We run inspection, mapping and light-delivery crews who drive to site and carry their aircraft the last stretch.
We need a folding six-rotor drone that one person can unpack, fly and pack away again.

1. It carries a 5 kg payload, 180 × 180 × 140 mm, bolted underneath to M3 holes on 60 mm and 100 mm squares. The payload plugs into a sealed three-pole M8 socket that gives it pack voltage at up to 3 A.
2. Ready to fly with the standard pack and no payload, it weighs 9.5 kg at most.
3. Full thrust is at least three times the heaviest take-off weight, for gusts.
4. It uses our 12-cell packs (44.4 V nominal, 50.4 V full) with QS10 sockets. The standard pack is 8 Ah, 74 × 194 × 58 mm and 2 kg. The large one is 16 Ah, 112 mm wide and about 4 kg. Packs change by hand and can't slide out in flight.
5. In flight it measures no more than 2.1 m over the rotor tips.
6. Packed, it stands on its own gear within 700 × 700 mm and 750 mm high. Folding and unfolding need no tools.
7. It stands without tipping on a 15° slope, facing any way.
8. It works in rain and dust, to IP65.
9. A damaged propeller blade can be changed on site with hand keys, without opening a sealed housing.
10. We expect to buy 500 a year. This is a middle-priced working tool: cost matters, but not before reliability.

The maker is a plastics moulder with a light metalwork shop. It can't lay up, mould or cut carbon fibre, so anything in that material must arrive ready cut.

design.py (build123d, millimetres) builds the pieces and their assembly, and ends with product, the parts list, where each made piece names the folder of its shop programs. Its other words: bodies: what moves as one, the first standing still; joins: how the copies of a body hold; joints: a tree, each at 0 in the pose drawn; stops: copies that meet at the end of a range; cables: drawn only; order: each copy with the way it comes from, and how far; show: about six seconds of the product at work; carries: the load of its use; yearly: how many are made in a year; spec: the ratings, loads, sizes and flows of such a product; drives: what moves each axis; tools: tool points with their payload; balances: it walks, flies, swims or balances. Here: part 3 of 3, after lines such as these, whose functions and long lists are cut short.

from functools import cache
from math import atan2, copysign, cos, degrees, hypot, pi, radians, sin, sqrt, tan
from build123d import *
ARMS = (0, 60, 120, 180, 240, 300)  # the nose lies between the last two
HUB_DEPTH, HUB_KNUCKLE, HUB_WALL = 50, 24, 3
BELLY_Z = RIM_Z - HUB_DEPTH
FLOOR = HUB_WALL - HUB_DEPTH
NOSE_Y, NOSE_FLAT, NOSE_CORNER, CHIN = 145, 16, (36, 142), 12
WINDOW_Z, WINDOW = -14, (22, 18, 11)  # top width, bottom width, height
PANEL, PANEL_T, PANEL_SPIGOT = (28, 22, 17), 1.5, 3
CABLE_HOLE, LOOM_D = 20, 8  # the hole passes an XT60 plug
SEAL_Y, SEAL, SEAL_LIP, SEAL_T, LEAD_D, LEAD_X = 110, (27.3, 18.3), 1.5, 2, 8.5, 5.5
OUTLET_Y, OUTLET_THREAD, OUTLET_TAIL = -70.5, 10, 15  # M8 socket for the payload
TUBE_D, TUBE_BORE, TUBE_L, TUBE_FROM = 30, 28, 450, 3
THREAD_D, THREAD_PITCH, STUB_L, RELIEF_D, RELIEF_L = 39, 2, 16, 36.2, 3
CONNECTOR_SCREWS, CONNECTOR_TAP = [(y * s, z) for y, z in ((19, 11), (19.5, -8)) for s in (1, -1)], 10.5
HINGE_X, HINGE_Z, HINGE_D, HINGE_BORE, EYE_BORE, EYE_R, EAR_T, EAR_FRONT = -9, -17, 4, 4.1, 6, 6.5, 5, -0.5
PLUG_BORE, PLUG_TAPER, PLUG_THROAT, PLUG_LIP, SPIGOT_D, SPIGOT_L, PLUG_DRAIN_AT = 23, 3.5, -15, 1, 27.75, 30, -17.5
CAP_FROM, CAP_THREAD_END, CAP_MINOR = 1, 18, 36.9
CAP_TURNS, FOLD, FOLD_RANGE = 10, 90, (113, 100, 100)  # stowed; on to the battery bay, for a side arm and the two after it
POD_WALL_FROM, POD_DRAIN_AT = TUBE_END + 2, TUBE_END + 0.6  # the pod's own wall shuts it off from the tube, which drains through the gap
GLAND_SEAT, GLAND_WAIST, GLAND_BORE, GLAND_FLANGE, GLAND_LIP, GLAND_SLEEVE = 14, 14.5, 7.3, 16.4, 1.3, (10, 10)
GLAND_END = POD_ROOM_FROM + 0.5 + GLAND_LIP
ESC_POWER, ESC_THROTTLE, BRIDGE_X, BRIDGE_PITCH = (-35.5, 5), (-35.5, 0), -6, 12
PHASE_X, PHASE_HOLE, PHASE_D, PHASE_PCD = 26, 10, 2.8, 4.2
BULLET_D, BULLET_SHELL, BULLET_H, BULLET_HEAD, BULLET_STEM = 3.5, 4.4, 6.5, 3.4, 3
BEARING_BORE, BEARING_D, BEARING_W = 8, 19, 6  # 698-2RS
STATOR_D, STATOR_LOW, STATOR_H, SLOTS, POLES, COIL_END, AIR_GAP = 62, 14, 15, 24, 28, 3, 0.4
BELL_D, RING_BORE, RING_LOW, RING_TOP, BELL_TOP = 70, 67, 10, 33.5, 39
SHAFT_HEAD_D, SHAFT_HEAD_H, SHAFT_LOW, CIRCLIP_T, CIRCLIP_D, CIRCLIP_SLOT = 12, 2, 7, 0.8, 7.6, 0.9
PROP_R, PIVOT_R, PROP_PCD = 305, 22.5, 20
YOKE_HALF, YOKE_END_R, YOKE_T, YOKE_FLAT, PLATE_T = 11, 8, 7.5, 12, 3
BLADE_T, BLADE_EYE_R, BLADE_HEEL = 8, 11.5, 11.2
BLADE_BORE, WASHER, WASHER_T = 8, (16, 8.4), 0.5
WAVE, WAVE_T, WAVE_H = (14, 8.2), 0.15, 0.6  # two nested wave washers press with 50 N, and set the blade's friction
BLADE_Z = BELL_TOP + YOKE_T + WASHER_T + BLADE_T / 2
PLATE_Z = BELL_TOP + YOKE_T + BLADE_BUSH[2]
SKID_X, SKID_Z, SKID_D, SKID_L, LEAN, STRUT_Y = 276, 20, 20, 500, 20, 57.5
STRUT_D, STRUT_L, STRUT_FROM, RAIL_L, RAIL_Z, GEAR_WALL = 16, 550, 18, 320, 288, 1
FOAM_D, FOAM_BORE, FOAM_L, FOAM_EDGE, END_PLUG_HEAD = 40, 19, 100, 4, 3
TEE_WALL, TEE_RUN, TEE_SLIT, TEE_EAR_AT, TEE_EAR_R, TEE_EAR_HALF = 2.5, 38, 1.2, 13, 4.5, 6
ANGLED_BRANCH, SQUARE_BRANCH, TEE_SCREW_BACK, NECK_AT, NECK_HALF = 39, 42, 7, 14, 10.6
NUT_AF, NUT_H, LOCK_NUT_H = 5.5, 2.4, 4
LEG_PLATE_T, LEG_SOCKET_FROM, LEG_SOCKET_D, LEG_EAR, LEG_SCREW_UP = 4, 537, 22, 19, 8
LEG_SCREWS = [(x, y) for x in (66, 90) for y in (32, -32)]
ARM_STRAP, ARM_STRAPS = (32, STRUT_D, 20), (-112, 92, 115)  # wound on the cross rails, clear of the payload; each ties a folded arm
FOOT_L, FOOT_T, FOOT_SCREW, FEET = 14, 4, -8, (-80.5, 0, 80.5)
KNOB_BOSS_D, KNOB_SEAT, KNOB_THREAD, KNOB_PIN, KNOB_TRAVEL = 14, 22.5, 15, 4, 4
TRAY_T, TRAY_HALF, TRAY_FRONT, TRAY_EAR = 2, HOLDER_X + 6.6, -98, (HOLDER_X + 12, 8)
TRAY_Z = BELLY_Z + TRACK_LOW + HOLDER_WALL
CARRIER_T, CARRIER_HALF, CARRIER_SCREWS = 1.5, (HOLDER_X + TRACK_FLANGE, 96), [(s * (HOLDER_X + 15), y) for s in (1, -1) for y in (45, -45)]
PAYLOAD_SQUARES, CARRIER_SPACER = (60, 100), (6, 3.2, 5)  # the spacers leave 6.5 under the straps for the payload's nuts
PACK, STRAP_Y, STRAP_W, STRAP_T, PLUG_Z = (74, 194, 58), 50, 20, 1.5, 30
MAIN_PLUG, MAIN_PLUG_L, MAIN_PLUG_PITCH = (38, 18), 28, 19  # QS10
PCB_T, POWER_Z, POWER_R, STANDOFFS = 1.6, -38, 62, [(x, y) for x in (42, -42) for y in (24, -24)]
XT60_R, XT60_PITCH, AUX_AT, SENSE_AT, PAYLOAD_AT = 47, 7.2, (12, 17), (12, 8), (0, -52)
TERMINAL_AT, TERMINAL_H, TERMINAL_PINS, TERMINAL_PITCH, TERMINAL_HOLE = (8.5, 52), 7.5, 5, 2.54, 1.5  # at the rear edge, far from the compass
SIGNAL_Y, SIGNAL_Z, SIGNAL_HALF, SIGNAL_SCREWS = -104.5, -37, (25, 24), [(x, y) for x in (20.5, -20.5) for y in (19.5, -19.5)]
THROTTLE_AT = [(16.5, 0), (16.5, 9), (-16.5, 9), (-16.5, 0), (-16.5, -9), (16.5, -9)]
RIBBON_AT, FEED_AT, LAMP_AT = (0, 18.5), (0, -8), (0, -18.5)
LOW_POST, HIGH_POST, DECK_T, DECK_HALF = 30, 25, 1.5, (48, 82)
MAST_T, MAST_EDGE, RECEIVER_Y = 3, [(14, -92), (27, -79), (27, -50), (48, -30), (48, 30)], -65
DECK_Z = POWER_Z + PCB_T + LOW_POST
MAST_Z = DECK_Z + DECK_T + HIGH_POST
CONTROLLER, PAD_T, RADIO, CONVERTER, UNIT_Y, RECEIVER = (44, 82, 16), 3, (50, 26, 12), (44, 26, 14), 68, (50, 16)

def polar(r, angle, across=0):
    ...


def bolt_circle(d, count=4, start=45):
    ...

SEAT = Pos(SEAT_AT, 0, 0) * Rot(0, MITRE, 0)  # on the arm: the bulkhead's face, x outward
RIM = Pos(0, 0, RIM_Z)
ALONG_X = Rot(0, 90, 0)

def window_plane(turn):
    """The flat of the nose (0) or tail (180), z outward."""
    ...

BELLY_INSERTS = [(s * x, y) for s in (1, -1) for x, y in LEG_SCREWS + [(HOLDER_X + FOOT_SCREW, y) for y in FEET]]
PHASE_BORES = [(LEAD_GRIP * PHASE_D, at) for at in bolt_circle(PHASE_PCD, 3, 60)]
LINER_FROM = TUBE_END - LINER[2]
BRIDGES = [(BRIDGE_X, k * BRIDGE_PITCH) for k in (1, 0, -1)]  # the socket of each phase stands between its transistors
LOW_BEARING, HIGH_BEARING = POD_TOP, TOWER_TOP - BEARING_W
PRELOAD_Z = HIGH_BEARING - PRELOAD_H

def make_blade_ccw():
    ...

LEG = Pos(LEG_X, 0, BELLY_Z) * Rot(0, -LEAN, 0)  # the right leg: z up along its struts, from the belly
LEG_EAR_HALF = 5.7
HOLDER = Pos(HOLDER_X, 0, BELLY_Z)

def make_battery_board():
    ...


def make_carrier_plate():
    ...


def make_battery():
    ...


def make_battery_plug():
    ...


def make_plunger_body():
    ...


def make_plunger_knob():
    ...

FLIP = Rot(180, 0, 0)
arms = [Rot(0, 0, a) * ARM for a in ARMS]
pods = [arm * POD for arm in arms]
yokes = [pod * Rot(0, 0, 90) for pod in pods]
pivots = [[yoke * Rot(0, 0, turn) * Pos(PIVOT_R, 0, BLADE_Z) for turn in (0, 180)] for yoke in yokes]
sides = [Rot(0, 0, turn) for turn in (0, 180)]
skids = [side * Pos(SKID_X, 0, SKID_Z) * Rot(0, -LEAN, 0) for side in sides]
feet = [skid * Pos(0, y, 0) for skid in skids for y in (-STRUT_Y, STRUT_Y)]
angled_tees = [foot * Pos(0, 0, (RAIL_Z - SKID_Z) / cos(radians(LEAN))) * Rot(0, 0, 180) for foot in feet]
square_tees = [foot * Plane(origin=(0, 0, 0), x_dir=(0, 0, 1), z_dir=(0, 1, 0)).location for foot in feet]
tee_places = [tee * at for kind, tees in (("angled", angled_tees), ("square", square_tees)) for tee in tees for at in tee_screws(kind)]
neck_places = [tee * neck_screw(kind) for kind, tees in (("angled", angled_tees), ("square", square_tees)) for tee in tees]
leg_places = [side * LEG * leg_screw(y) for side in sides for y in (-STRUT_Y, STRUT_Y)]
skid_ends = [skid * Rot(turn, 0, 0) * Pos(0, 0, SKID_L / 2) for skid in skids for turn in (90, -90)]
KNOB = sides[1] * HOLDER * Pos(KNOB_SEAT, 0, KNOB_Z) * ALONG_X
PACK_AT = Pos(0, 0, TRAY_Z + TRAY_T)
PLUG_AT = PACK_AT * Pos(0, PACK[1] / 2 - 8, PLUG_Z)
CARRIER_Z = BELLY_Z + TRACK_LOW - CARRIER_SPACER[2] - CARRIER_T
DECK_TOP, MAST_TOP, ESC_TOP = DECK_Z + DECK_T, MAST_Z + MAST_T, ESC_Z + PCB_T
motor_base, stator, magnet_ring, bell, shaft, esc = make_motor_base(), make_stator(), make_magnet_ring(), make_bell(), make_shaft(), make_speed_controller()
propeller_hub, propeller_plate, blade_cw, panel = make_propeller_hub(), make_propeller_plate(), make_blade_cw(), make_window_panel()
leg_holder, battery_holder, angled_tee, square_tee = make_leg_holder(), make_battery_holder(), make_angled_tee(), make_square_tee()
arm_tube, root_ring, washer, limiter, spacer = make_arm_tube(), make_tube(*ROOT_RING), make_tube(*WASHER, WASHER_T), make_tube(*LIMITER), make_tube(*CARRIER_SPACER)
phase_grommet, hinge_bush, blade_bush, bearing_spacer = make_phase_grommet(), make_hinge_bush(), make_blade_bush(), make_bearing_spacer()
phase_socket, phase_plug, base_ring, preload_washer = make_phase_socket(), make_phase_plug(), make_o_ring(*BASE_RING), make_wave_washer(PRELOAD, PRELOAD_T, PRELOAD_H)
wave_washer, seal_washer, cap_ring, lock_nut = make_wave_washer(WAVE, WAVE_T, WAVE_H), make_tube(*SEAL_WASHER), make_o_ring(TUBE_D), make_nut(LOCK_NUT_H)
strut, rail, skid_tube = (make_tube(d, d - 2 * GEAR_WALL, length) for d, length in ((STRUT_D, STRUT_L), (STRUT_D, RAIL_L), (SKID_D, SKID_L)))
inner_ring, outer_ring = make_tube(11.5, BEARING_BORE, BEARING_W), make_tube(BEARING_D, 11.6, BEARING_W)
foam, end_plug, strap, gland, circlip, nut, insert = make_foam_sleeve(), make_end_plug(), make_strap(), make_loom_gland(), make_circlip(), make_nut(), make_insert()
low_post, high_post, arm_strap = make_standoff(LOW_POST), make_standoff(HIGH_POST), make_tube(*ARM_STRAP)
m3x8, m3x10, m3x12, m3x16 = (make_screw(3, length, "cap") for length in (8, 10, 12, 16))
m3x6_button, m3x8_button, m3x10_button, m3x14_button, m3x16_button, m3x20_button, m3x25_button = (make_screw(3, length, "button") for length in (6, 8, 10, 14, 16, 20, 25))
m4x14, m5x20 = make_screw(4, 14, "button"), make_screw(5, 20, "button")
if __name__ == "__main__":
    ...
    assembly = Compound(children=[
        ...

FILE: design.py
        *[pod * Pos(0, 0, z) * inner_ring for pod in pods for z in (LOW_BEARING, HIGH_BEARING)],  # Bearing inner ring
        *[pod * Pos(0, 0, LOW_BEARING + BEARING_W) * bearing_spacer for pod in pods],  # Bearing spacer
        *[pod * Pos(0, 0, PRELOAD_Z) * preload_washer for pod in pods],  # Preload washer
        *[pod * magnet_ring for pod in pods],  # Magnet ring
        *[pod * bell for pod in pods],  # Bell
        *[pod * shaft for pod in pods],  # Shaft
        *[pod * Pos(0, 0, LOW_BEARING - CIRCLIP_T) * circlip for pod in pods],  # Circlip
        *[yoke * Pos(0, 0, BELL_TOP) * propeller_hub for yoke in yokes],  # Propeller hub
        *[yoke * Pos(0, 0, PLATE_Z) * propeller_plate for yoke in yokes],  # Propeller plate
        *[yoke * Pos(x, y, BELL_TOP + YOKE_T) * m3x14_button for yoke in yokes for x, y in bolt_circle(PROP_PCD)],  # Propeller screw
        *[pivot * make_blade_ccw() for pair in pivots[0::2] for pivot in pair],  # Blade CCW
        *[pivot * blade_cw for pair in pivots[1::2] for pivot in pair],  # Blade CW
        *[pivot * Pos(0, 0, z) * washer for pair in pivots for pivot in pair for z in (-BLADE_T / 2 - WASHER_T, BLADE_T / 2)],  # Blade washer
        *[pivot * Pos(0, 0, BLADE_T / 2 + WASHER_T + z) * wave_washer for pair in pivots for pivot in pair for z in (0, WAVE_T)],  # Wave washer
        *[pivot * Pos(0, 0, -BLADE_T / 2 - WASHER_T) * blade_bush for pair in pivots for pivot in pair],  # Blade bush
        *[pivot * Pos(0, 0, PLATE_Z + PLATE_T - BLADE_Z) * m5x20 for pair in pivots for pivot in pair],  # Pivot screw
        *[side * LEG * leg_holder for side in sides],  # Leg holder
        *[side * Pos(x, y, BELLY_Z - LEG_PLATE_T) * FLIP * m3x10 for side in sides for x, y in LEG_SCREWS],  # Leg screw
        *[place * Pos(0, 0, LEG_EAR_HALF) * m3x16 for place in leg_places],  # Socket screw
        *[place * Pos(0, 0, -LEG_EAR_HALF) * FLIP * lock_nut for place in leg_places],  # Socket nut
        *[foot * Pos(0, 0, STRUT_FROM) * strut for foot in feet],  # Strut
        *[Pos(-RAIL_L / 2, y, RAIL_Z) * ALONG_X * rail for y in (-STRUT_Y, STRUT_Y)],  # Cross rail
        *[side * Pos(x, STRUT_Y, RAIL_Z) * ALONG_X * arm_strap for side in sides for x in ARM_STRAPS],  # Arm strap
        *[skid * Pos(0, SKID_L / 2, 0) * Rot(90, 0, 0) * skid_tube for skid in skids],  # Skid
        *[place * angled_tee for place in angled_tees],  # Angled tee
        *[place * square_tee for place in square_tees],  # Square tee
        *[place * Pos(0, 0, TEE_EAR_HALF) * m3x12 for place in tee_places],  # Tee screw
        *[place * Pos(0, 0, -TEE_EAR_HALF) * nut for place in tee_places],  # Tee nut
        *[place * Pos(0, 0, NECK_HALF) * m3x25_button for place in neck_places],  # Neck screw
        *[place * Pos(0, 0, -NECK_HALF - NUT_H) * nut for place in neck_places],  # Neck nut
        *[end * Pos(0, 0, END_PLUG_HEAD - FOAM_L / 2) * foam for end in skid_ends],  # Foam sleeve
        *[end * end_plug for end in skid_ends],  # End plug
        *[side * HOLDER * battery_holder for side in sides],  # Battery holder
        *[side * HOLDER * Pos(FOOT_SCREW, y, -FOOT_T + 0.05) * FLIP * m3x10 for side in sides for y in FEET],  # Holder screw
        KNOB * make_plunger_body(),  # Plunger body-1
        KNOB * make_plunger_knob(),  # Plunger knob-1
        Pos(0, 0, CARRIER_Z) * make_carrier_plate(),  # Carrier plate-1
        *[Pos(x, y, CARRIER_Z + CARRIER_T) * spacer for x, y in CARRIER_SCREWS],  # Carrier spacer
        *[Pos(x, y, CARRIER_Z) * FLIP * m3x16_button for x, y in CARRIER_SCREWS],  # Carrier screw
        *[Pos(x, y, TRAY_Z + 0.17) * Rot(0, 0, 90) * lock_nut for x, y in CARRIER_SCREWS],  # Carrier nut
        Pos(0, 0, TRAY_Z) * make_battery_board(),  # Battery board-1
        PACK_AT * make_battery(),  # Battery-1
        *[PACK_AT * Pos(0, y, 0) * strap for y in (STRAP_Y, -STRAP_Y)],  # Strap
        PLUG_AT * make_battery_plug(),  # Battery plug-1
    ])


# ================================================================ the product
def at(place, x=0, y=0, z=0):
    return [round(v, 3) for v in (place * Pos(x, y, z)).position]


def way(place, x=0, y=0, z=0):
    return [round(v, 6) for v in ((place * Pos(x, y, z)).position - place.position).normalized()]


def copies(name, count, group=0):
    """The names of the copies that the group-th arm, leg or tee has of a piece."""
    return [f"{name}-{group * count + n + 1}" for n in range(count)]


def put(names, direction=None, travel=40, **more):
    step = {"put": [names] if isinstance(names, str) else names, **more}
    return {**step, "from": direction, "travel": travel} if direction else step


def made(folder, material, finish, **more):
    return {"folder": folder, "material": material, "finish": finish, **more}


def bought(name, material, finish, grams, **more):
    return {"bought": name, "material": material, "finish": finish, "grams": grams, **more}


def black(name):
    return {"bought": name, "finish": "blackened steel"}


def thread(male, d, pitch, start, end):
    return {"male": male, "d": d, "pitch": pitch, "from": start, "to": end}

def standoff(length, grams):
    threads = [thread(True, 3, 0.5, [0, 0, -0.75], [0, 0, -6]), thread(False, 3, 0.5, [0, 0, length], [0, 0, length - 6])]
    return bought(f"male-female hexagon standoff M3 x {length} + 6, 5.5 across flats, brass", "brass", "brass", grams, threads=threads)


NYLON, LAMINATE = "PA6-GF30", "phenolic laminate"
MATT, GLOSS, CARBON = "#2b2b2d plastic", "#303033 plastic", "#262628 plastic"
PAINTED, ANODISED, GREY_ANODISED = "#2c2c2e paint", "#2c2c2e anodised aluminium", "#55565a anodised aluminium"
MOTOR_KIT = "frameless outrunner motor 6215, 24 slots 28 poles, 180 KV, 44.4 V, 25 A rated, 57 A peak, coated magnets, thinly varnished windings"
BULLET = "gold bullet connector 3.5, 60 A: board socket and sleeved low-profile plug"
OUTLET = "sealed panel socket M8 A, 3 pins, front mount, with nut, 60 V 3 A"
PLUNGER = "index plunger M8x1, pin 4, travel 4, no rest position"

pieces = {
    "Hub": made("hub", NYLON, MATT),
    "Brace": made("brace", "aluminium 5052-H32", ANODISED),
    "Canopy": made("canopy", "ASA", GLOSS),
    "Canopy gasket": made("canopy_gasket", "foam", "black foam"),
    "Nose panel": made("window_panel", "PC", "#48484b plastic"),
    "Tail lens": made("window_panel", "PC", "clear"),
    "Lead seal": made("lead_seal", "rubber EPDM", "black rubber"),
    "Arm grommet": made("arm_grommet", "rubber EPDM", "black rubber"),
    "Phase grommet": made("phase_grommet", "rubber EPDM", "black rubber"),
    "Loom gland": made("loom_gland", "rubber EPDM", "black rubber"),
    "Distribution board": made("distribution_board", "FR4", "green"),
    "Signal board": made("signal_board", "FR4", "green"),
    "Speed controller": made("speed_controller", "FR4", "green"),
    "Equipment board": made("equipment_board", "aluminium 6061-T6", ANODISED),
    "Receiver plate": made("receiver_plate", LAMINATE, CARBON),
    "Connector": made("connector", "aluminium 7075-T6", ANODISED, threads=[thread(True, THREAD_D, THREAD_PITCH, [RELIEF_L, 0, 0], [STUB_L, 0, 0])]),
    "Arm collar": made("arm_collar", "aluminium 6061-T6", ANODISED),
    "Tube liner": made("tube_liner", "aluminium 6061-T6", ANODISED),
    "Hinge bush": made("hinge_bush", "stainless steel 420", "stainless steel"),
    "Blade bush": made("blade_bush", "stainless steel 420", "stainless steel"),
    "Bearing spacer": made("bearing_spacer", "stainless steel 420", "stainless steel"),
    "Root plug": made("root_plug", NYLON, MATT),
    "Lock cap": made("lock_cap", "aluminium 6061-T6", ANODISED, threads=[thread(False, THREAD_D, THREAD_PITCH, [0, 0, CAP_FROM], [0, 0, CAP_THREAD_END])]),
    "Pod top": made("pod_top", "aluminium A380", PAINTED),
    "Pod bottom": made("pod_bottom", "aluminium A380", PAINTED),
    "Pod gasket": made("pod_gasket", "foam", "black foam"),
    "Tip lens": made("tip_lens", "PC", "#4a4a4e plastic"),
    "Motor base": made("motor_base", "aluminium 6061-T6", ANODISED),
    "Bell": made("bell", "aluminium 6061-T6", ANODISED),
    "Shaft": made("shaft", "stainless steel 303", "stainless steel"),
    "Propeller hub": made("propeller_hub", "aluminium 6061-T6", GREY_ANODISED),
    "Propeller plate": made("propeller_plate", "aluminium 6061-T6", GREY_ANODISED),
    "Blade CCW": made("blade_ccw", NYLON, "#38383a plastic"),
    "Blade CW": made("blade_cw", NYLON, "#38383a plastic"),
    "Leg holder": made("leg_holder", NYLON, MATT),
    "Angled tee": made("angled_tee", NYLON, MATT),
    "Square tee": made("square_tee", NYLON, MATT),
    "Foam sleeve": made("foam_sleeve", "foam", "#232324 foam"),
    "Battery holder": made("battery_holder", NYLON, MATT),
    "Battery board": made("battery_board", LAMINATE, CARBON),
    "Carrier plate": made("carrier_plate", "aluminium 6061-T6", ANODISED),
    "Arm tube": bought("roll-wrapped carbon fibre tube 30 x 28 x 450, cut, with two pin slots routed in line", "carbon fibre", CARBON, 65),
    "Strut": bought("roll-wrapped carbon fibre tube 16 x 14 x 550", "carbon fibre", CARBON, 40),
    "Cross rail": bought("roll-wrapped carbon fibre tube 16 x 14 x 320", "carbon fibre", CARBON, 23),
    "Skid": bought("roll-wrapped carbon fibre tube 20 x 18 x 500", "carbon fibre", CARBON, 46),
    "End plug": bought("tube end plug or cap, plug for tube dia. 20 x 1-2", "polyethylene", "black plastic", 1.5),
    "Stator": bought(MOTOR_KIT, "electrical steel and copper", "copper", 215),
    "Magnet ring": bought(MOTOR_KIT, "steel and neodymium", "#343436 paint", 97),
    "Heat pad": bought("self-adhesive thermal gap pad 26 x 38 x 1.2, 6 W/mK", "silicone", "grey rubber", 3.6),
    "Phase socket": bought(BULLET, "brass", "gold", 0.45),
    "Phase plug": bought(BULLET, "brass", "gold", 0.8),
    "Payload socket": bought(OUTLET, "nickel-plated brass", "nickel", 6, threads=[thread(True, OUTLET_THREAD, 1, [0, 0, 0], [0, 0, 3 - OUTLET_TAIL])]),
    "Payload socket nut": bought(OUTLET, "nickel-plated brass", "nickel", 1, threads=[thread(False, OUTLET_THREAD, 1, [0, 0, 0], [0, 0, 2.5])]),
    "Vent membrane": bought("self-adhesive vent 30 x 0.3, membrane on a polyester fleece, IP65, 60 l/min at 70 mbar", "polyester", "white plastic", 0.2),
    "Limiter": bought("knurled compression limiter for M4, 6 x 4.2 x 3", "brass", "brass", 0.37),
    "Carrier spacer": bought("aluminium round spacer M3 x 5, plain, outside 6", "aluminium", "plain aluminium", 0.27),
    "Preload washer": bought("wave spring washer for a 19 mm bearing, 18.6 x 15.3 x 0.25, 25 N", "spring steel", "bright steel", 0.172, flexible=True),
    **{name: {"bought": "ISO2338 3x6"} for name in ("Root pin", "Pod pin")},
    "Base ring": {"bought": "ORING 34x1.5"},
    "Bearing outer ring": {"bought": "BEARING 698"},
    "Bearing inner ring": {"bought": "BEARING 698"},
    "Circlip": bought("shaft circlip DIN 471 8 x 0.8, groove 7.6 x 0.9", "spring steel", "blackened spring steel", 0.235, flexible=True),
    "Root ring": bought("flat sealing ring 27 x 23 x 1.5", "rubber EPDM", "black rubber", 0.3),
    "Cap ring": {"bought": "ORING 30x2"},
    "Flight controller": bought("flight controller 5 V 2.5 W with inertial unit, barometer and battery monitor", "ABS", "#d06a1e plastic", 70),
    "Damping pad": bought("self-adhesive damping foam pad 40 x 78 x 3", "foam", "grey foam", 2),
    "Radio": bought("2.4 GHz control and telemetry radio 5 V 1.5 W, with motor cut channel", "ABS", "black plastic", 25),
    "Converter": bought("potted step-down converter, 15 to 60 V in, 5 V 5 A out, with fuse", "aluminium", "aluminium", 35),
    "Satellite receiver": bought("satellite receiver with compass, 5 V 0.5 W", "ABS", "black plastic", 35),
    "Tail light": bought("status light module 5 V 0.3 W", "PC", "white plastic", 3),
    "Battery": bought("lithium polymer battery pack 12S 44.4 V 8 Ah 50 C, with protection board in its charging path, thermistor and QS10 socket", "lithium polymer", "#2a2a2c plastic", 2000),
    "Battery plug": bought("QS10 plug with precharge resistor, two poles, 180 A, 400 A peak", "PA6", "black plastic", 35),
    "Strap": bought("hook-and-loop battery strap 20 x 350", "fabric", "black fabric", 7),
    "Arm strap": bought("hook-and-loop strap 20 x 400", "fabric", "black fabric", 8),
    "Plunger body": bought(PLUNGER, "zinc steel", "zinc steel", 6, threads=[thread(True, 8, 1, [0, 0, -1], [0, 0, -KNOB_THREAD])]),
    "Plunger knob": bought(PLUNGER, "steel pin, blackened, with a pa6 knob", "black", 6),
    "Lower standoff": standoff(LOW_POST, 6.7),
    "Upper standoff": standoff(HIGH_POST, 5.6),
    "Belly insert": {"bought": "INSERT M3x6"},
    "Floor insert": {"bought": "INSERT M3x6"},
    "Blade washer": bought("nylon shim washer 16 x 8.4 x 0.5", "PA6", "white plastic", 0.08),
    "Wave washer": bought("wave spring washer 8 x 14 x 0.15, for 8 mm shaft, 25 N", "spring steel", "bright steel", 0.119, flexible=True),
    "Sealing washer": {"bought": "NYLON M3", "finish": "black plastic"},
    "Board screw": {"bought": "TAPPING 2.9x9.5"},
    "Hinge screw": {"bought": "ISO4762 M4x45", "finish": "stainless steel"},
    "Pivot screw": {"bought": "ISO7380 M5x20", "finish": "stainless steel"},
    "Propeller screw": {"bought": "ISO7380 M3x14", "finish": "stainless steel"},
    "Neck screw": {"bought": "ISO7380 M3x25", "finish": "stainless steel"},
    "Connector screw": black("ISO7380 M4x14"),
    "Carrier screw": black("ISO7380 M3x16"),
    "Pod screw": black("ISO7380 M3x20"),
    "Socket screw": black("ISO4762 M3x16"),
    "Controller screw": black("ISO7380 M3x6"),
    "Canopy screw": black("ISO4762 M3x8"),
    "Plate screw": black("ISO7380 M3x8"),
    "Motor screw": black("ISO7380 M3x10"),
    **{name: black("ISO4762 M3x10") for name in ("Leg screw", "Holder screw")},
    **{name: black("ISO4762 M3x12") for name in ("Clamp screw", "Tee screw")},
    **{name: black("ISO10511 M3") for name in ("Socket nut", "Carrier nut")},
    **{name: black("ISO4032 M3") for name in ("Tee nut", "Neck nut")},
}

ABOVE, BELOW = [0, 0, 1], [0, 0, -1]
bodies = {"frame": ["Hub-1"], "battery": ["Battery board-1", "Battery-1", "Strap-1", "Strap-2"], "plug": ["Battery plug-1"], "knob": ["Plunger knob-1"]}
joints = [
    {"name": "knob", "type": "slide", "on": "frame", "moves": "knob", "at": at(KNOB), "axis": way(KNOB, z=1), "range": [0, KNOB_TRAVEL]},
    {"name": "battery", "type": "slide", "on": "frame", "moves": "battery", "at": [0, 0, TRAY_Z + TRAY_T / 2], "axis": [0, 1, 0], "range": [0, 210], "comes_out": True,
     "after": {"knob": KNOB_TRAVEL}, "holds_by": ["Plunger knob-1", "Battery board-1"]},
    # the plug is held by its sprung contacts, and is pulled with some 30 N
    {"name": "plug", "type": "slide", "on": "battery", "moves": "plug", "at": at(PLUG_AT), "axis": [0, 1, 0], "range": [0, 16], "loose": True},
]
stops = [{"joint": "battery", "at": 0, "between": ["Battery board-1", "Battery holder-1"]}]
# Screws in metal threads go in with medium threadlocker and the connectors on flange sealant, which aren't listed as joins
joins = [
    *[[name, "Hub-1", "press"] for name in copies("Belly insert", len(BELLY_INSERTS)) + copies("Floor insert", 4)],  # knurled, and melted in
    *[[name, "Hub-1", "press"] for name in copies("Limiter", len(ARMS) * len(CONNECTOR_SCREWS))],  # knurled, and melted in
    ["Canopy gasket-1", "Hub-1", "glue"], ["Vent membrane-1", "Hub-1", "glue"],  # by their adhesive backs
    ["Nose panel-1", "Hub-1", "glue"], ["Tail lens-1", "Hub-1", "glue"], ["Tail light-1", "Tail lens-1", "glue"], ["Lead seal-1", "Hub-1", "snap"],
    # the avionics stand on double-sided tape, and peel off to be changed
    ["Damping pad-1", "Equipment board-1", "glue"], ["Flight controller-1", "Damping pad-1", "glue"], ["Radio-1", "Equipment board-1", "glue"],
    ["Converter-1", "Equipment board-1", "glue"], ["Satellite receiver-1", "Receiver plate-1", "glue"],
    *[[name, "Battery-1", "tie"] for name in copies("Strap", 2)],  # drawn tight round pack and board, and closed by hook and loop
    *[[name, f"Cross rail-{2 - k // 3}", "tie"] for k, name in enumerate(copies("Arm strap", 6))],  # wound tight for flight
]
order = [
    put("Hub-1"), put(copies("Belly insert", len(BELLY_INSERTS)), BELOW, 12), put(copies("Floor insert", 4), ABOVE, 50), put("Vent membrane-1", ABOVE, 50),
    *[put(copies("Limiter", 4, k), way(arm * SEAT, x=1), 30) for k, arm in enumerate(arms)],
    put("Nose panel-1", way(window_plane(0).location, z=1), 12), put("Tail lens-1", way(window_plane(180).location, z=1), 12),
    put("Tail light-1", path=[[0, -12, 0], [0, 0, 40]]), put("Brace-1", ABOVE, 45),
    put(copies("Leg holder", 2), BELOW, 20), put(copies("Leg screw", 8), BELOW, 20),
]

# The gear: one pair of struts, the rails with their arm straps and tees, the other pair through them, and the skids.
down = [way(skid, z=-1) for skid in skids]
order.append(put(copies("Strut", 2, 0), down[0], 40))
for n, pair in enumerate(((1, 4), (2, 3)), 1):
    steps = [put(f"Cross rail-{n}"), put(copies("Arm strap", 3, 2 - n), [1, 0, 0], 300), put(f"Angled tee-{pair[0]}", [1, 0, 0], 30), put(f"Angled tee-{pair[1]}", [-1, 0, 0], 30)]
    order += [{"group": f"rail {n}", "steps": steps}, put(f"@rail {n}", down[0], 320)]
    joins += [[f"Angled tee-{t}", f"Cross rail-{n}", "clamp"] for t in pair]
order.append(put(copies("Strut", 2, 1), down[1], 580))
for n, skid in enumerate(skids):
    steps = [put(f"Skid-{n + 1}")]
    for k, s in ((2 * n + 1, -1), (2 * n + 2, 1)):
        out = way(skid, y=s)
        steps += [put(f"Square tee-{k}", out, 230), put(f"End plug-{k}", out, 20), put(f"Foam sleeve-{k}", out, 110)]
        joins += [[f"{name}-{k}", f"Strut-{k}", "clamp"] for name in ("Angled tee", "Square tee")] + [[f"Leg holder-{n + 1}", f"Strut-{k}", "clamp"]]
        joins += [[f"Square tee-{k}", f"Skid-{n + 1}", "clamp"], [f"End plug-{k}", f"Skid-{n + 1}", "press"], [f"Foam sleeve-{k}", f"Skid-{n + 1}", "press"]]
    order += [{"group": f"skid {n + 1}", "steps": steps}, put(f"@skid {n + 1}", down[n], 40)]
for name, places in (("Socket", leg_places), ("Neck", neck_places), ("Tee", tee_places)):
    for k, place in enumerate(places, 1):
        order += [put(f"{name} nut-{k}", way(place, z=-1), 10), put(f"{name} screw-{k}", way(place, z=1), 28)]
order += [
    *[put(f"Battery holder-{n + 1}", path=[[0, 0, -130], [0, 380, 0]]) for n in range(2)], put(copies("Holder screw", 6), BELOW, 20),
    put(["Plunger body-1", "Plunger knob-1"], way(KNOB, z=1), 25), put(copies("Carrier spacer", 4), BELOW, 10), put("Carrier plate-1", BELOW, 20),
    put(copies("Carrier nut", 4), ABOVE, 10), put(copies("Carrier screw", 4), BELOW, 20),
]

drives, propellers, spin, stow = [], [], {}, {}
PLUGGING_LIFT, PLUGGING_SHIFT = 25, 22
BLADE_FOLD, BLADE_RANGE = 93.4, ([-128, 148], [-148, 128])  # both blades lie back along the arm; on to the hub and the other blade, for each hand
for k, (arm, pod) in enumerate(zip(arms, pods)):
    n, out, inward, up, under = k + 1, way(arm, x=1), way(arm, x=-1), way(arm, z=1), way(arm, z=-1)
    outer, inner = copies("Bearing outer ring", 2, k), copies("Bearing inner ring", 2, k)
    blades, washers = copies("Blade CW" if k % 2 else "Blade CCW", 2, k // 2), copies("Blade washer", 4, k)
    springs, bushes, sockets, plugs = copies("Wave washer", 4, k), copies("Blade bush", 2, k), copies("Phase socket", 3, k), copies("Phase plug", 3, k)

    def own(*names):
        return [f"{name}-{n}" for name in names]

    bodies[f"arm {n}"] = own("Root plug", "Arm tube", "Arm collar", "Loom gland", "Pod top", "Pod bottom", "Pod gasket", "Tip lens", "Heat pad", "Speed controller", "Motor base", "Stator") + outer
    bodies[f"arm {n}"] += own("Root pin", "Tube liner", "Pod pin", "Base ring", "Preload washer", "Phase grommet") + sockets + plugs + copies("Sealing washer", 2, k)
    bodies[f"arm {n}"] += copies("Clamp screw", 4, k) + copies("Pod screw", 2, k) + copies("Motor screw", 4, k) + copies("Controller screw", 4, k)
    bodies[f"cap {n}"] = own("Lock cap", "Cap ring")
    bodies[f"rotor {n}"] = own("Bell", "Magnet ring", "Shaft", "Bearing spacer", "Circlip", "Propeller hub", "Propeller plate") + inner + washers + springs + bushes + copies("Propeller screw", 4, k) + copies("Pivot screw", 2, k)
    folded = {f"cap {n}": 360 * CAP_TURNS, f"blade {n}a": BLADE_FOLD, f"blade {n}b": -BLADE_FOLD}
    joints += [
        {"name": f"fold {n}", "type": "hinge", "on": "frame", "moves": f"arm {n}", "at": at(arm, HINGE_X, 0, HINGE_Z), "axis": way(arm, y=1), "range": [0, FOLD_RANGE[k % 3]],
         "after": folded, "holds_by": own("Arm collar", "Connector")},  # the cap's cone centres the collar, and presses it on the stub's end
        {"name": f"cap {n}", "type": "screw", "on": f"arm {n}", "moves": f"cap {n}", "at": at(arm), "axis": out, "pitch": THREAD_PITCH, "range": [0, 360 * CAP_TURNS], "comes_out": True,
         "holds_by": own("Cap ring", "Arm tube")},
        {"name": f"rotor {n}", "type": "hinge", "on": f"arm {n}", "moves": f"rotor {n}", "at": at(pod, z=STATOR_LOW + STATOR_H / 2), "axis": up},
    ]
    for letter, blade, pivot, washer_name in zip("ab", blades, pivots[k], washers[1::2]):
        bodies[f"blade {n}{letter}"] = [blade]
        joints.append({"name": f"blade {n}{letter}", "type": "hinge", "on": f"rotor {n}", "moves": f"blade {n}{letter}", "at": at(pivot), "axis": up, "range": BLADE_RANGE[k % 2], "holds_by": [washer_name, blade]})
    stops += [{"joint": f"fold {n}", "at": 0, "between": own("Arm collar", "Connector")}, {"joint": f"cap {n}", "at": 0, "between": own("Lock cap", "Arm collar")}]
    drives.append({"joint": f"rotor {n}", "by": own("Stator", "Magnet ring"), "rated": 1.3, "peak": 3, "speed": 39000, "brake": False})
    joins += [own(name, "Arm tube") + ["glue"] for name in ("Root plug", "Arm collar", "Tube liner")]
    joins += [own(a, b) + ["glue"] for a, b in (("Stator", "Motor base"), ("Magnet ring", "Bell"), ("Heat pad", "Pod bottom"), ("Tip lens", "Pod bottom"))]
    joins += [own(a, b) + ["press"] for a, b in (("Shaft", "Bell"), ("Root pin", "Arm collar"), ("Pod pin", "Tube liner"))] + [own("Phase grommet", "Pod top") + ["snap"]]
    joins += [[f"Root ring-{n}", "Hub-1", "glue"], [f"Arm grommet-{n}", "Hub-1", "snap"]] + [[socket, f"Speed controller-{n}", "solder"] for socket in sockets]
    joins += [[outer[0], f"Motor base-{n}", "glue"]] + [[ring, f"Shaft-{n}", "press"] for ring in inner]  # the upper outer ring slides on its wave washer
    seat = way(arm * SEAT, x=1)
    order += [
        put(own("Root ring"), seat, 30), put(own("Connector"), seat, 30), put(copies("Connector screw", 4, k), [-v for v in seat], 80),
        {"group": f"cap {n}", "steps": [put(own("Lock cap")), put(own("Cap ring"), out, 8)]},
        # each pin goes in while the glue is wet, and turns its rings into line; the cap is on the tube before the second
        {"group": f"tube {n}", "steps": [put(own("Arm tube")), put(own("Arm collar"), inward, 40), put(own("Root plug"), inward, 40), put(own("Root pin"), up, 10), put(f"@cap {n}", out, 460),
                                         put(own("Tube liner"), out, 50), put(own("Pod pin"), up, 10), put(own("Hinge bush"), way(arm, y=-1), 35)]},
        put(f"@tube {n}", out, 50), put(own("Hinge screw"), way(arm, y=-1), 50),
        # each bearing is pressed on the shaft by its inner ring, while its outer ring is free
        {"group": f"bell {n}", "steps": [put(own("Bell")), put(own("Shaft"), up, 40), put([outer[1], inner[1]], under, 30), put(own("Bearing spacer"), under, 25), put(own("Magnet ring"), under, 10)]},
        {"group": f"motor {n}", "steps": [put(own("Motor base")), put(own("Preload washer"), up, 10), put(own("Stator"), up, 25), put(f"@bell {n}", up, 35), put([outer[0], inner[0]], under, 14),
                                          put(own("Circlip"), under, 8), put(own("Base ring"), under, 8), put(own("Pod top"), under, 15),
                                          put(own("Phase grommet"), under, 12), put(copies("Motor screw", 4, k), under, 20)]},
        {"group": f"board {n}", "steps": [put(own("Speed controller")), put(sockets, up, 5)]},
        {"group": f"controller {n}", "steps": [put(own("Pod bottom")), put(own("Heat pad"), up, 15), put(f"@board {n}", up, 20), put(copies("Controller screw", 4, k), up, 20),
                                               put(own("Loom gland"), up, 15), put(own("Tip lens"), out, 14), put(own("Pod gasket"), up, 22)]},
        # The gland is on the loom before that is soldered in, and the loom goes down the tube with its plugs on.
        # The motor is plugged in while it hangs with its grommet over the sockets, so that its leads need no slack.
        put(f"@controller {n}", out, 50), put(own("Arm grommet"), [-v for v in seat], 12), put(plugs, up, 10),
        put(f"@motor {n}", path=[[PLUGGING_LIFT * v for v in up], [PLUGGING_SHIFT * v for v in inward]]),
        put(copies("Sealing washer", 2, k), under, 10), put(copies("Clamp screw", 4, k) + copies("Pod screw", 2, k), under, 25),
    ]
    propellers += [put(own("Propeller hub"), up, 10), put(copies("Propeller screw", 4, k), up, 20), put(bushes, up, 15), put(washers[0::2], up, 15), put(blades, up, 20), put(washers[1::2], up, 10),
                   put(springs[0::2], up, 10), put(springs[1::2], up, 10), put(own("Propeller plate"), up, 10), put(copies("Pivot screw", 2, k), up, 30)]
    spin[f"rotor {n}"] = -1 if k % 2 else 1
    stow.update(folded)

order += [
    put("Signal board-1", path=[[0, 0, 5], [0, 60, 0], [0, 0, 45]]), put("Payload socket-1", BELOW, 20), put("Payload socket nut-1", ABOVE, 30),
    put("Distribution board-1", ABOVE, 50), put("Lead seal-1", BELOW, 12),
    put(copies("Board screw", 4) + copies("Lower standoff", 4), ABOVE, 50), put("Equipment board-1", ABOVE, 20),
    put(copies("Upper standoff", 4) + ["Damping pad-1", "Radio-1", "Converter-1"], ABOVE, 20), put("Flight controller-1", ABOVE, 30), put("Receiver plate-1", ABOVE, 10),
    put(copies("Plate screw", 4) + ["Satellite receiver-1"], ABOVE, 12), put("Canopy gasket-1", ABOVE, 40), put("Canopy-1", ABOVE, 45), put(copies("Canopy screw", 6), ABOVE, 25),
    *propellers,
    {"group": "battery", "steps": [put("Battery board-1"), put("Battery-1", ABOVE, 10), put(copies("Strap", 2), in_place="threaded")]},
    put("@battery", [0, 1, 0], 220, aside={"Plunger knob-1": [-KNOB_TRAVEL, 0, 0]}), put("Battery plug-1", [0, 1, 0], 20),
]


def on(body, place, point, direction):
    return [body, at(place, *point), way(place, *direction)]


def in_hub(point, direction, turn=0):
    return on("frame", RIM * Rot(0, 0, turn), point, direction)


def cable(d, colour, *through):
    return {"d": d, "finish": f"{colour} rubber", "through": list(through)}


X, Y, Z, BACK, FORE, SINK = (1, 0, 0), (0, 1, 0), (0, 0, 1), (-1, 0, 0), (0, -1, 0), (0, 0, -1)
POWER_TOP, SIGNAL_TOP, LOOM_R, LOOM_Z = POWER_Z + PCB_T, SIGNAL_Z + PCB_T, 84, -14
COIL_FROM, COIL_R, COIL_PITCH, COIL_TURNS = 62, 9.5, 78, 4
COIL_RADII = [COIL_R * share for share in (0.5, 0.8, *[1] * (4 * COIL_TURNS - 3), 0.8, 0.5)]  # at each quarter turn
LOOM_ENDS, CORES = (-26, GLAND_END), [(3.4, "red", 1.7, -1), (3.4, "black", -1.7, -1), (2, "white", 0, 2)]  # plus, minus and throttle: size, colour, y and z
PHASE_BEND, PHASE_LOW = 3 * PHASE_D, -2.8  # a phase lead's bend up into the grommet, and where that starts

# Supply rails
#   44.4 V (50.4 V full) from the 12S pack, which gives 400 A: QS10 plug (180 A, 400 A peak), two 6 AWG leads with M6 ring lugs, distribution board. Pulling the plug isolates everything.
#     The six motors take 48 A in full-load hover, 150 A at their rating and 342 A at their peak. Each arm has a 60 A fuse; nothing can open the common path in flight.
#   44.4 V, 3 A fused, from the distribution board to the payload's socket, whose third pin is a signal from the flight controller.
#   5 V, 5 A from the converter, fed by the distribution board: signal board, flight controller, radio, receiver and tail light, about 1 A in all. The tail light's plug has three poles, the throttles' have two.
# Motors 1 to 6: each has its controller in the pod (two 80 V, 2.6 milliohm transistors a switch, 19 W at the 57 A peak; 900 uF; shunts with amplifier; thermistor; 12 V and 3.3 V from two step-down converters; tip light).
#   One loom brings two 14 AWG leads from its XT60 socket and a throttle pair from the signal board, which ends in an optocoupler. Three phase leads plug into the controller; their order sets the rotor's hand.
#   They are sensorless and have no brake. The radio's motor cut, or the loss of the throttle pulses, stops them.
# Sensors: inertial unit and barometer in the flight controller; satellite receiver and compass by their own lead; pack voltage and current by the sense lead.
cables = []
for s, colour in ((1, "red"), (-1, "black")):
    x, belly, bend = s * LEAD_X, -HUB_DEPTH, 3 * LEAD_D + 0.5
    cables.append(cable(LEAD_D, colour, on("plug", PLUG_AT, (s * MAIN_PLUG_PITCH / 2, MAIN_PLUG_L, 0), Y), on("frame", PLUG_AT, (s * TERMINAL_AT[0], MAIN_PLUG_L + bend, bend), Z),
                        in_hub((x, SEAL_Y, belly - SEAL_T), Z), in_hub((x, SEAL_Y, FLOOR + SEAL_T), Z), in_hub((x, SEAL_Y - bend, FLOOR + SEAL_T + bend), FORE),
                        in_hub((s * TERMINAL_AT[0], TERMINAL_AT[1], POWER_TOP + TERMINAL_H + LEAD_D / 2), FORE)))
for k, (angle, arm, pod) in enumerate(zip(ARMS, arms, pods)):
    body = f"arm {k + 1}"
    # The loom's jacket is heat-set to a spiral with 70 in reserve: it pays out the 40 that folding takes, and draws them back into the tube.
    coil = [on(body, arm, (COIL_FROM + COIL_PITCH * j / 4, *polar(r, 90 * j)), (COIL_PITCH, *polar(2 * pi * r, 90 * j + 90))) for j, r in enumerate(COIL_RADII)]
    cables.append(cable(LOOM_D, "black", *[on("frame", arm * SEAT, (x, 0, 0), X) for x in (LOOM_ENDS[0], -HUB_WALL - 3, 1)], on(body, arm, (TUBE_FROM + SPIGOT_L - 8, 0, 0), X), *coil,
                        *[on(body, pod, (x, 0, 0), X) for x in (LINER_FROM + 4, POD_WALL_FROM - GLAND_LIP - GLAND_SLEEVE[1], LOOM_ENDS[1])]))
    side = 1 if THROTTLE_AT[k][0] > 0 else -1
    sweep = (side * (angle + 90)) % 360  # from the nose round to this arm
    ring = [in_hub((LOOM_R, 0, LOOM_Z + 3 * (sweep // 60 - 2)), (0, side, 0), side * a - 90) for a in range(40, sweep - 20, 25)]
    starts = [[in_hub((r, s * XT60_PITCH / 2, POWER_TOP + z), X, angle) for r, z in ((XT60_R, 2), (POWER_R + 10, 4))] for s in (1, -1)]
    starts.append([in_hub((THROTTLE_AT[k][0], THROTTLE_AT[k][1] + SIGNAL_Y, SIGNAL_TOP), Z), *ring])
    for (d, colour, y, z), start, pad in zip(CORES, starts, (ESC_POWER, (ESC_POWER[0], -ESC_POWER[1]), ESC_THROTTLE)):  # the cores beyond the jacket's two ends
        cables.append(cable(d, colour, *start, on("frame", arm * SEAT, (LOOM_ENDS[0], y, z), X)))
        run = Vector(pad[0] - LOOM_ENDS[1], pad[1] - y, ESC_TOP - z)  # one arc from the gland to the pad
        cables.append(cable(d, colour, on(body, pod, (LOOM_ENDS[1], y, z), X), on(body, pod, (*pad, ESC_TOP), run * 2 * run.X / run.dot(run) - Vector(X))))
    for (x, y), (_, (u, v)) in zip(BRIDGES, PHASE_BORES):  # straight from plug to grommet, with nothing to fold away
        foot = PHASE_X + u - PHASE_BEND
        run = [((x + BULLET_SHELL / 2, y, ESC_TOP + BULLET_H + BULLET_HEAD / 2), (foot - x, (v - y) / 2, 0)), ((foot, v, PHASE_LOW), X)]
        cables.append(cable(PHASE_D, "blue", *[on(body, pod, *step) for step in run], *[on(body, pod, (PHASE_X + u, v, z), Z) for z in (PHASE_LOW + PHASE_BEND, STATOR_LOW - COIL_END)]))
UNIT_Z, WINDOW_X, WINDOW_Y, OUTLET_Z = DECK_TOP + 7, 33, 52, OUTLET_TAIL - HUB_DEPTH
cables += [
    cable(3, "red", in_hub((*AUX_AT, POWER_TOP), Z), in_hub((22, 36, POWER_TOP + 17), (1, 2, 0)), in_hub((WINDOW_X, WINDOW_Y + 4, DECK_Z), Z), in_hub((CONVERTER[0] / 2, UNIT_Y - 8, UNIT_Z + 4), BACK)),
    cable(3, "red", in_hub((*PAYLOAD_AT, POWER_TOP), Z), in_hub((0, (PAYLOAD_AT[1] + OUTLET_Y) / 2, POWER_TOP + 16), FORE), in_hub((0, OUTLET_Y, OUTLET_Z), SINK)),
    cable(1.3, "white", in_hub((-CONTROLLER[0] / 2, -35, UNIT_Z + 3), BACK), in_hub((-WINDOW_X, 4 - WINDOW_Y, DECK_Z), SINK), in_hub((-18, OUTLET_Y + 8, LOOM_Z - 10), (1, -1, 0)), in_hub((-1.5, OUTLET_Y - 1, OUTLET_Z), SINK)),
    cable(3, "orange", in_hub((-CONVERTER[0] / 2, UNIT_Y - 8, UNIT_Z + 4), BACK), in_hub((-WINDOW_X, WINDOW_Y + 4, DECK_Z), SINK), in_hub((-WINDOW_X, 36, LOOM_Z - 6), FORE),
          in_hub((-26, -40, LOOM_Z - 6), FORE), in_hub((FEED_AT[0], FEED_AT[1] + SIGNAL_Y + 16, LOOM_Z - 4), FORE), in_hub((FEED_AT[0], FEED_AT[1] + SIGNAL_Y, SIGNAL_TOP), SINK)),
    cable(2, "yellow", in_hub((*SENSE_AT, POWER_TOP), Z), in_hub((22, SENSE_AT[1], POWER_TOP + 16), X), in_hub((WINDOW_X, SENSE_AT[1], DECK_Z), Z), in_hub((CONTROLLER[0] / 2, SENSE_AT[1], UNIT_Z + 3), BACK)),
    cable(2.5, "grey", in_hub((RIBBON_AT[0], RIBBON_AT[1] + SIGNAL_Y, SIGNAL_TOP), Z), in_hub((16, -64, LOOM_Z - 6), (1, 1, 0)), in_hub((WINDOW_X, 4 - WINDOW_Y, DECK_Z), Z), in_hub((CONTROLLER[0] / 2, -35, UNIT_Z + 3), BACK)),
    *[cable(1.3, colour, in_hub((x, -CONTROLLER[1] / 2, UNIT_Z + 1), FORE), in_hub((x, RADIO[1] / 2 - UNIT_Y, UNIT_Z + 1), FORE)) for x, colour in ((-2.5, "black"), (0, "red"), (2.5, "white"))],
    cable(2.5, "grey", in_hub((CONTROLLER[0] / 2, 0, UNIT_Z + 3), X), in_hub((36, 0, MAST_Z), Z), in_hub((30, -16, MAST_TOP + 7), FORE), in_hub((15, RECEIVER_Y + 20, MAST_TOP + 6), (-3, -4, 0))),
    cable(2, "green", in_hub((LAMP_AT[0], LAMP_AT[1] + SIGNAL_Y, SIGNAL_TOP), Z), in_hub((-20, SIGNAL_Y - 8, -8), (-1, 1, 0)), *[in_hub((LOOM_R + 2, 0, -6), (0, -1, 0), a) for a in (220, 180, 140)],
          in_hub((-18, NOSE_Y - 30, WINDOW_Z + 3), (1, 1, 0)), on("frame", RIM * window_plane(180).location, (0, 0, -PANEL_SPIGOT - 5), Z)),
]

product = {
    "name": "Folding industrial hexacopter",
    "yearly": 500,
    "pieces": pieces,
    "bodies": bodies,
    "joins": joins,
    "joints": joints,
    "stops": stops,
    "drives": drives,
    "tools": [{"on": "Carrier plate-1", "at": [0, 0, CARRIER_Z], "payload_kg": 5}],
    "balances": True,
    "cables": cables,
    "order": order,
    "carries": [{"on": ["Carrier plate-1"], "newtons": 50}],
    "show": [
        {"move": {name: 360 * hand for name, hand in spin.items()}, "seconds": 1},
        {"move": {name: 2160 * hand for name, hand in spin.items()}, "seconds": 2.5, "steady": True},
        {"move": stow, "seconds": 1.2},
        {"move": {f"fold {n}": FOLD for n in range(1, 7)}, "seconds": 1.6},
    ],
    "spec": {"grams": 9500, "volts": 44.4, "ip": 65, "mates": [["Carrier plate-1", f"holes {side}"] for side in PAYLOAD_SQUARES],
             "loads": [{"on": "Propeller hub-1", "newtons": 118, "way": way(pods[0], z=1), "at": at(pods[0], z=BLADE_Z)}]},  # a rotor's peak thrust
}
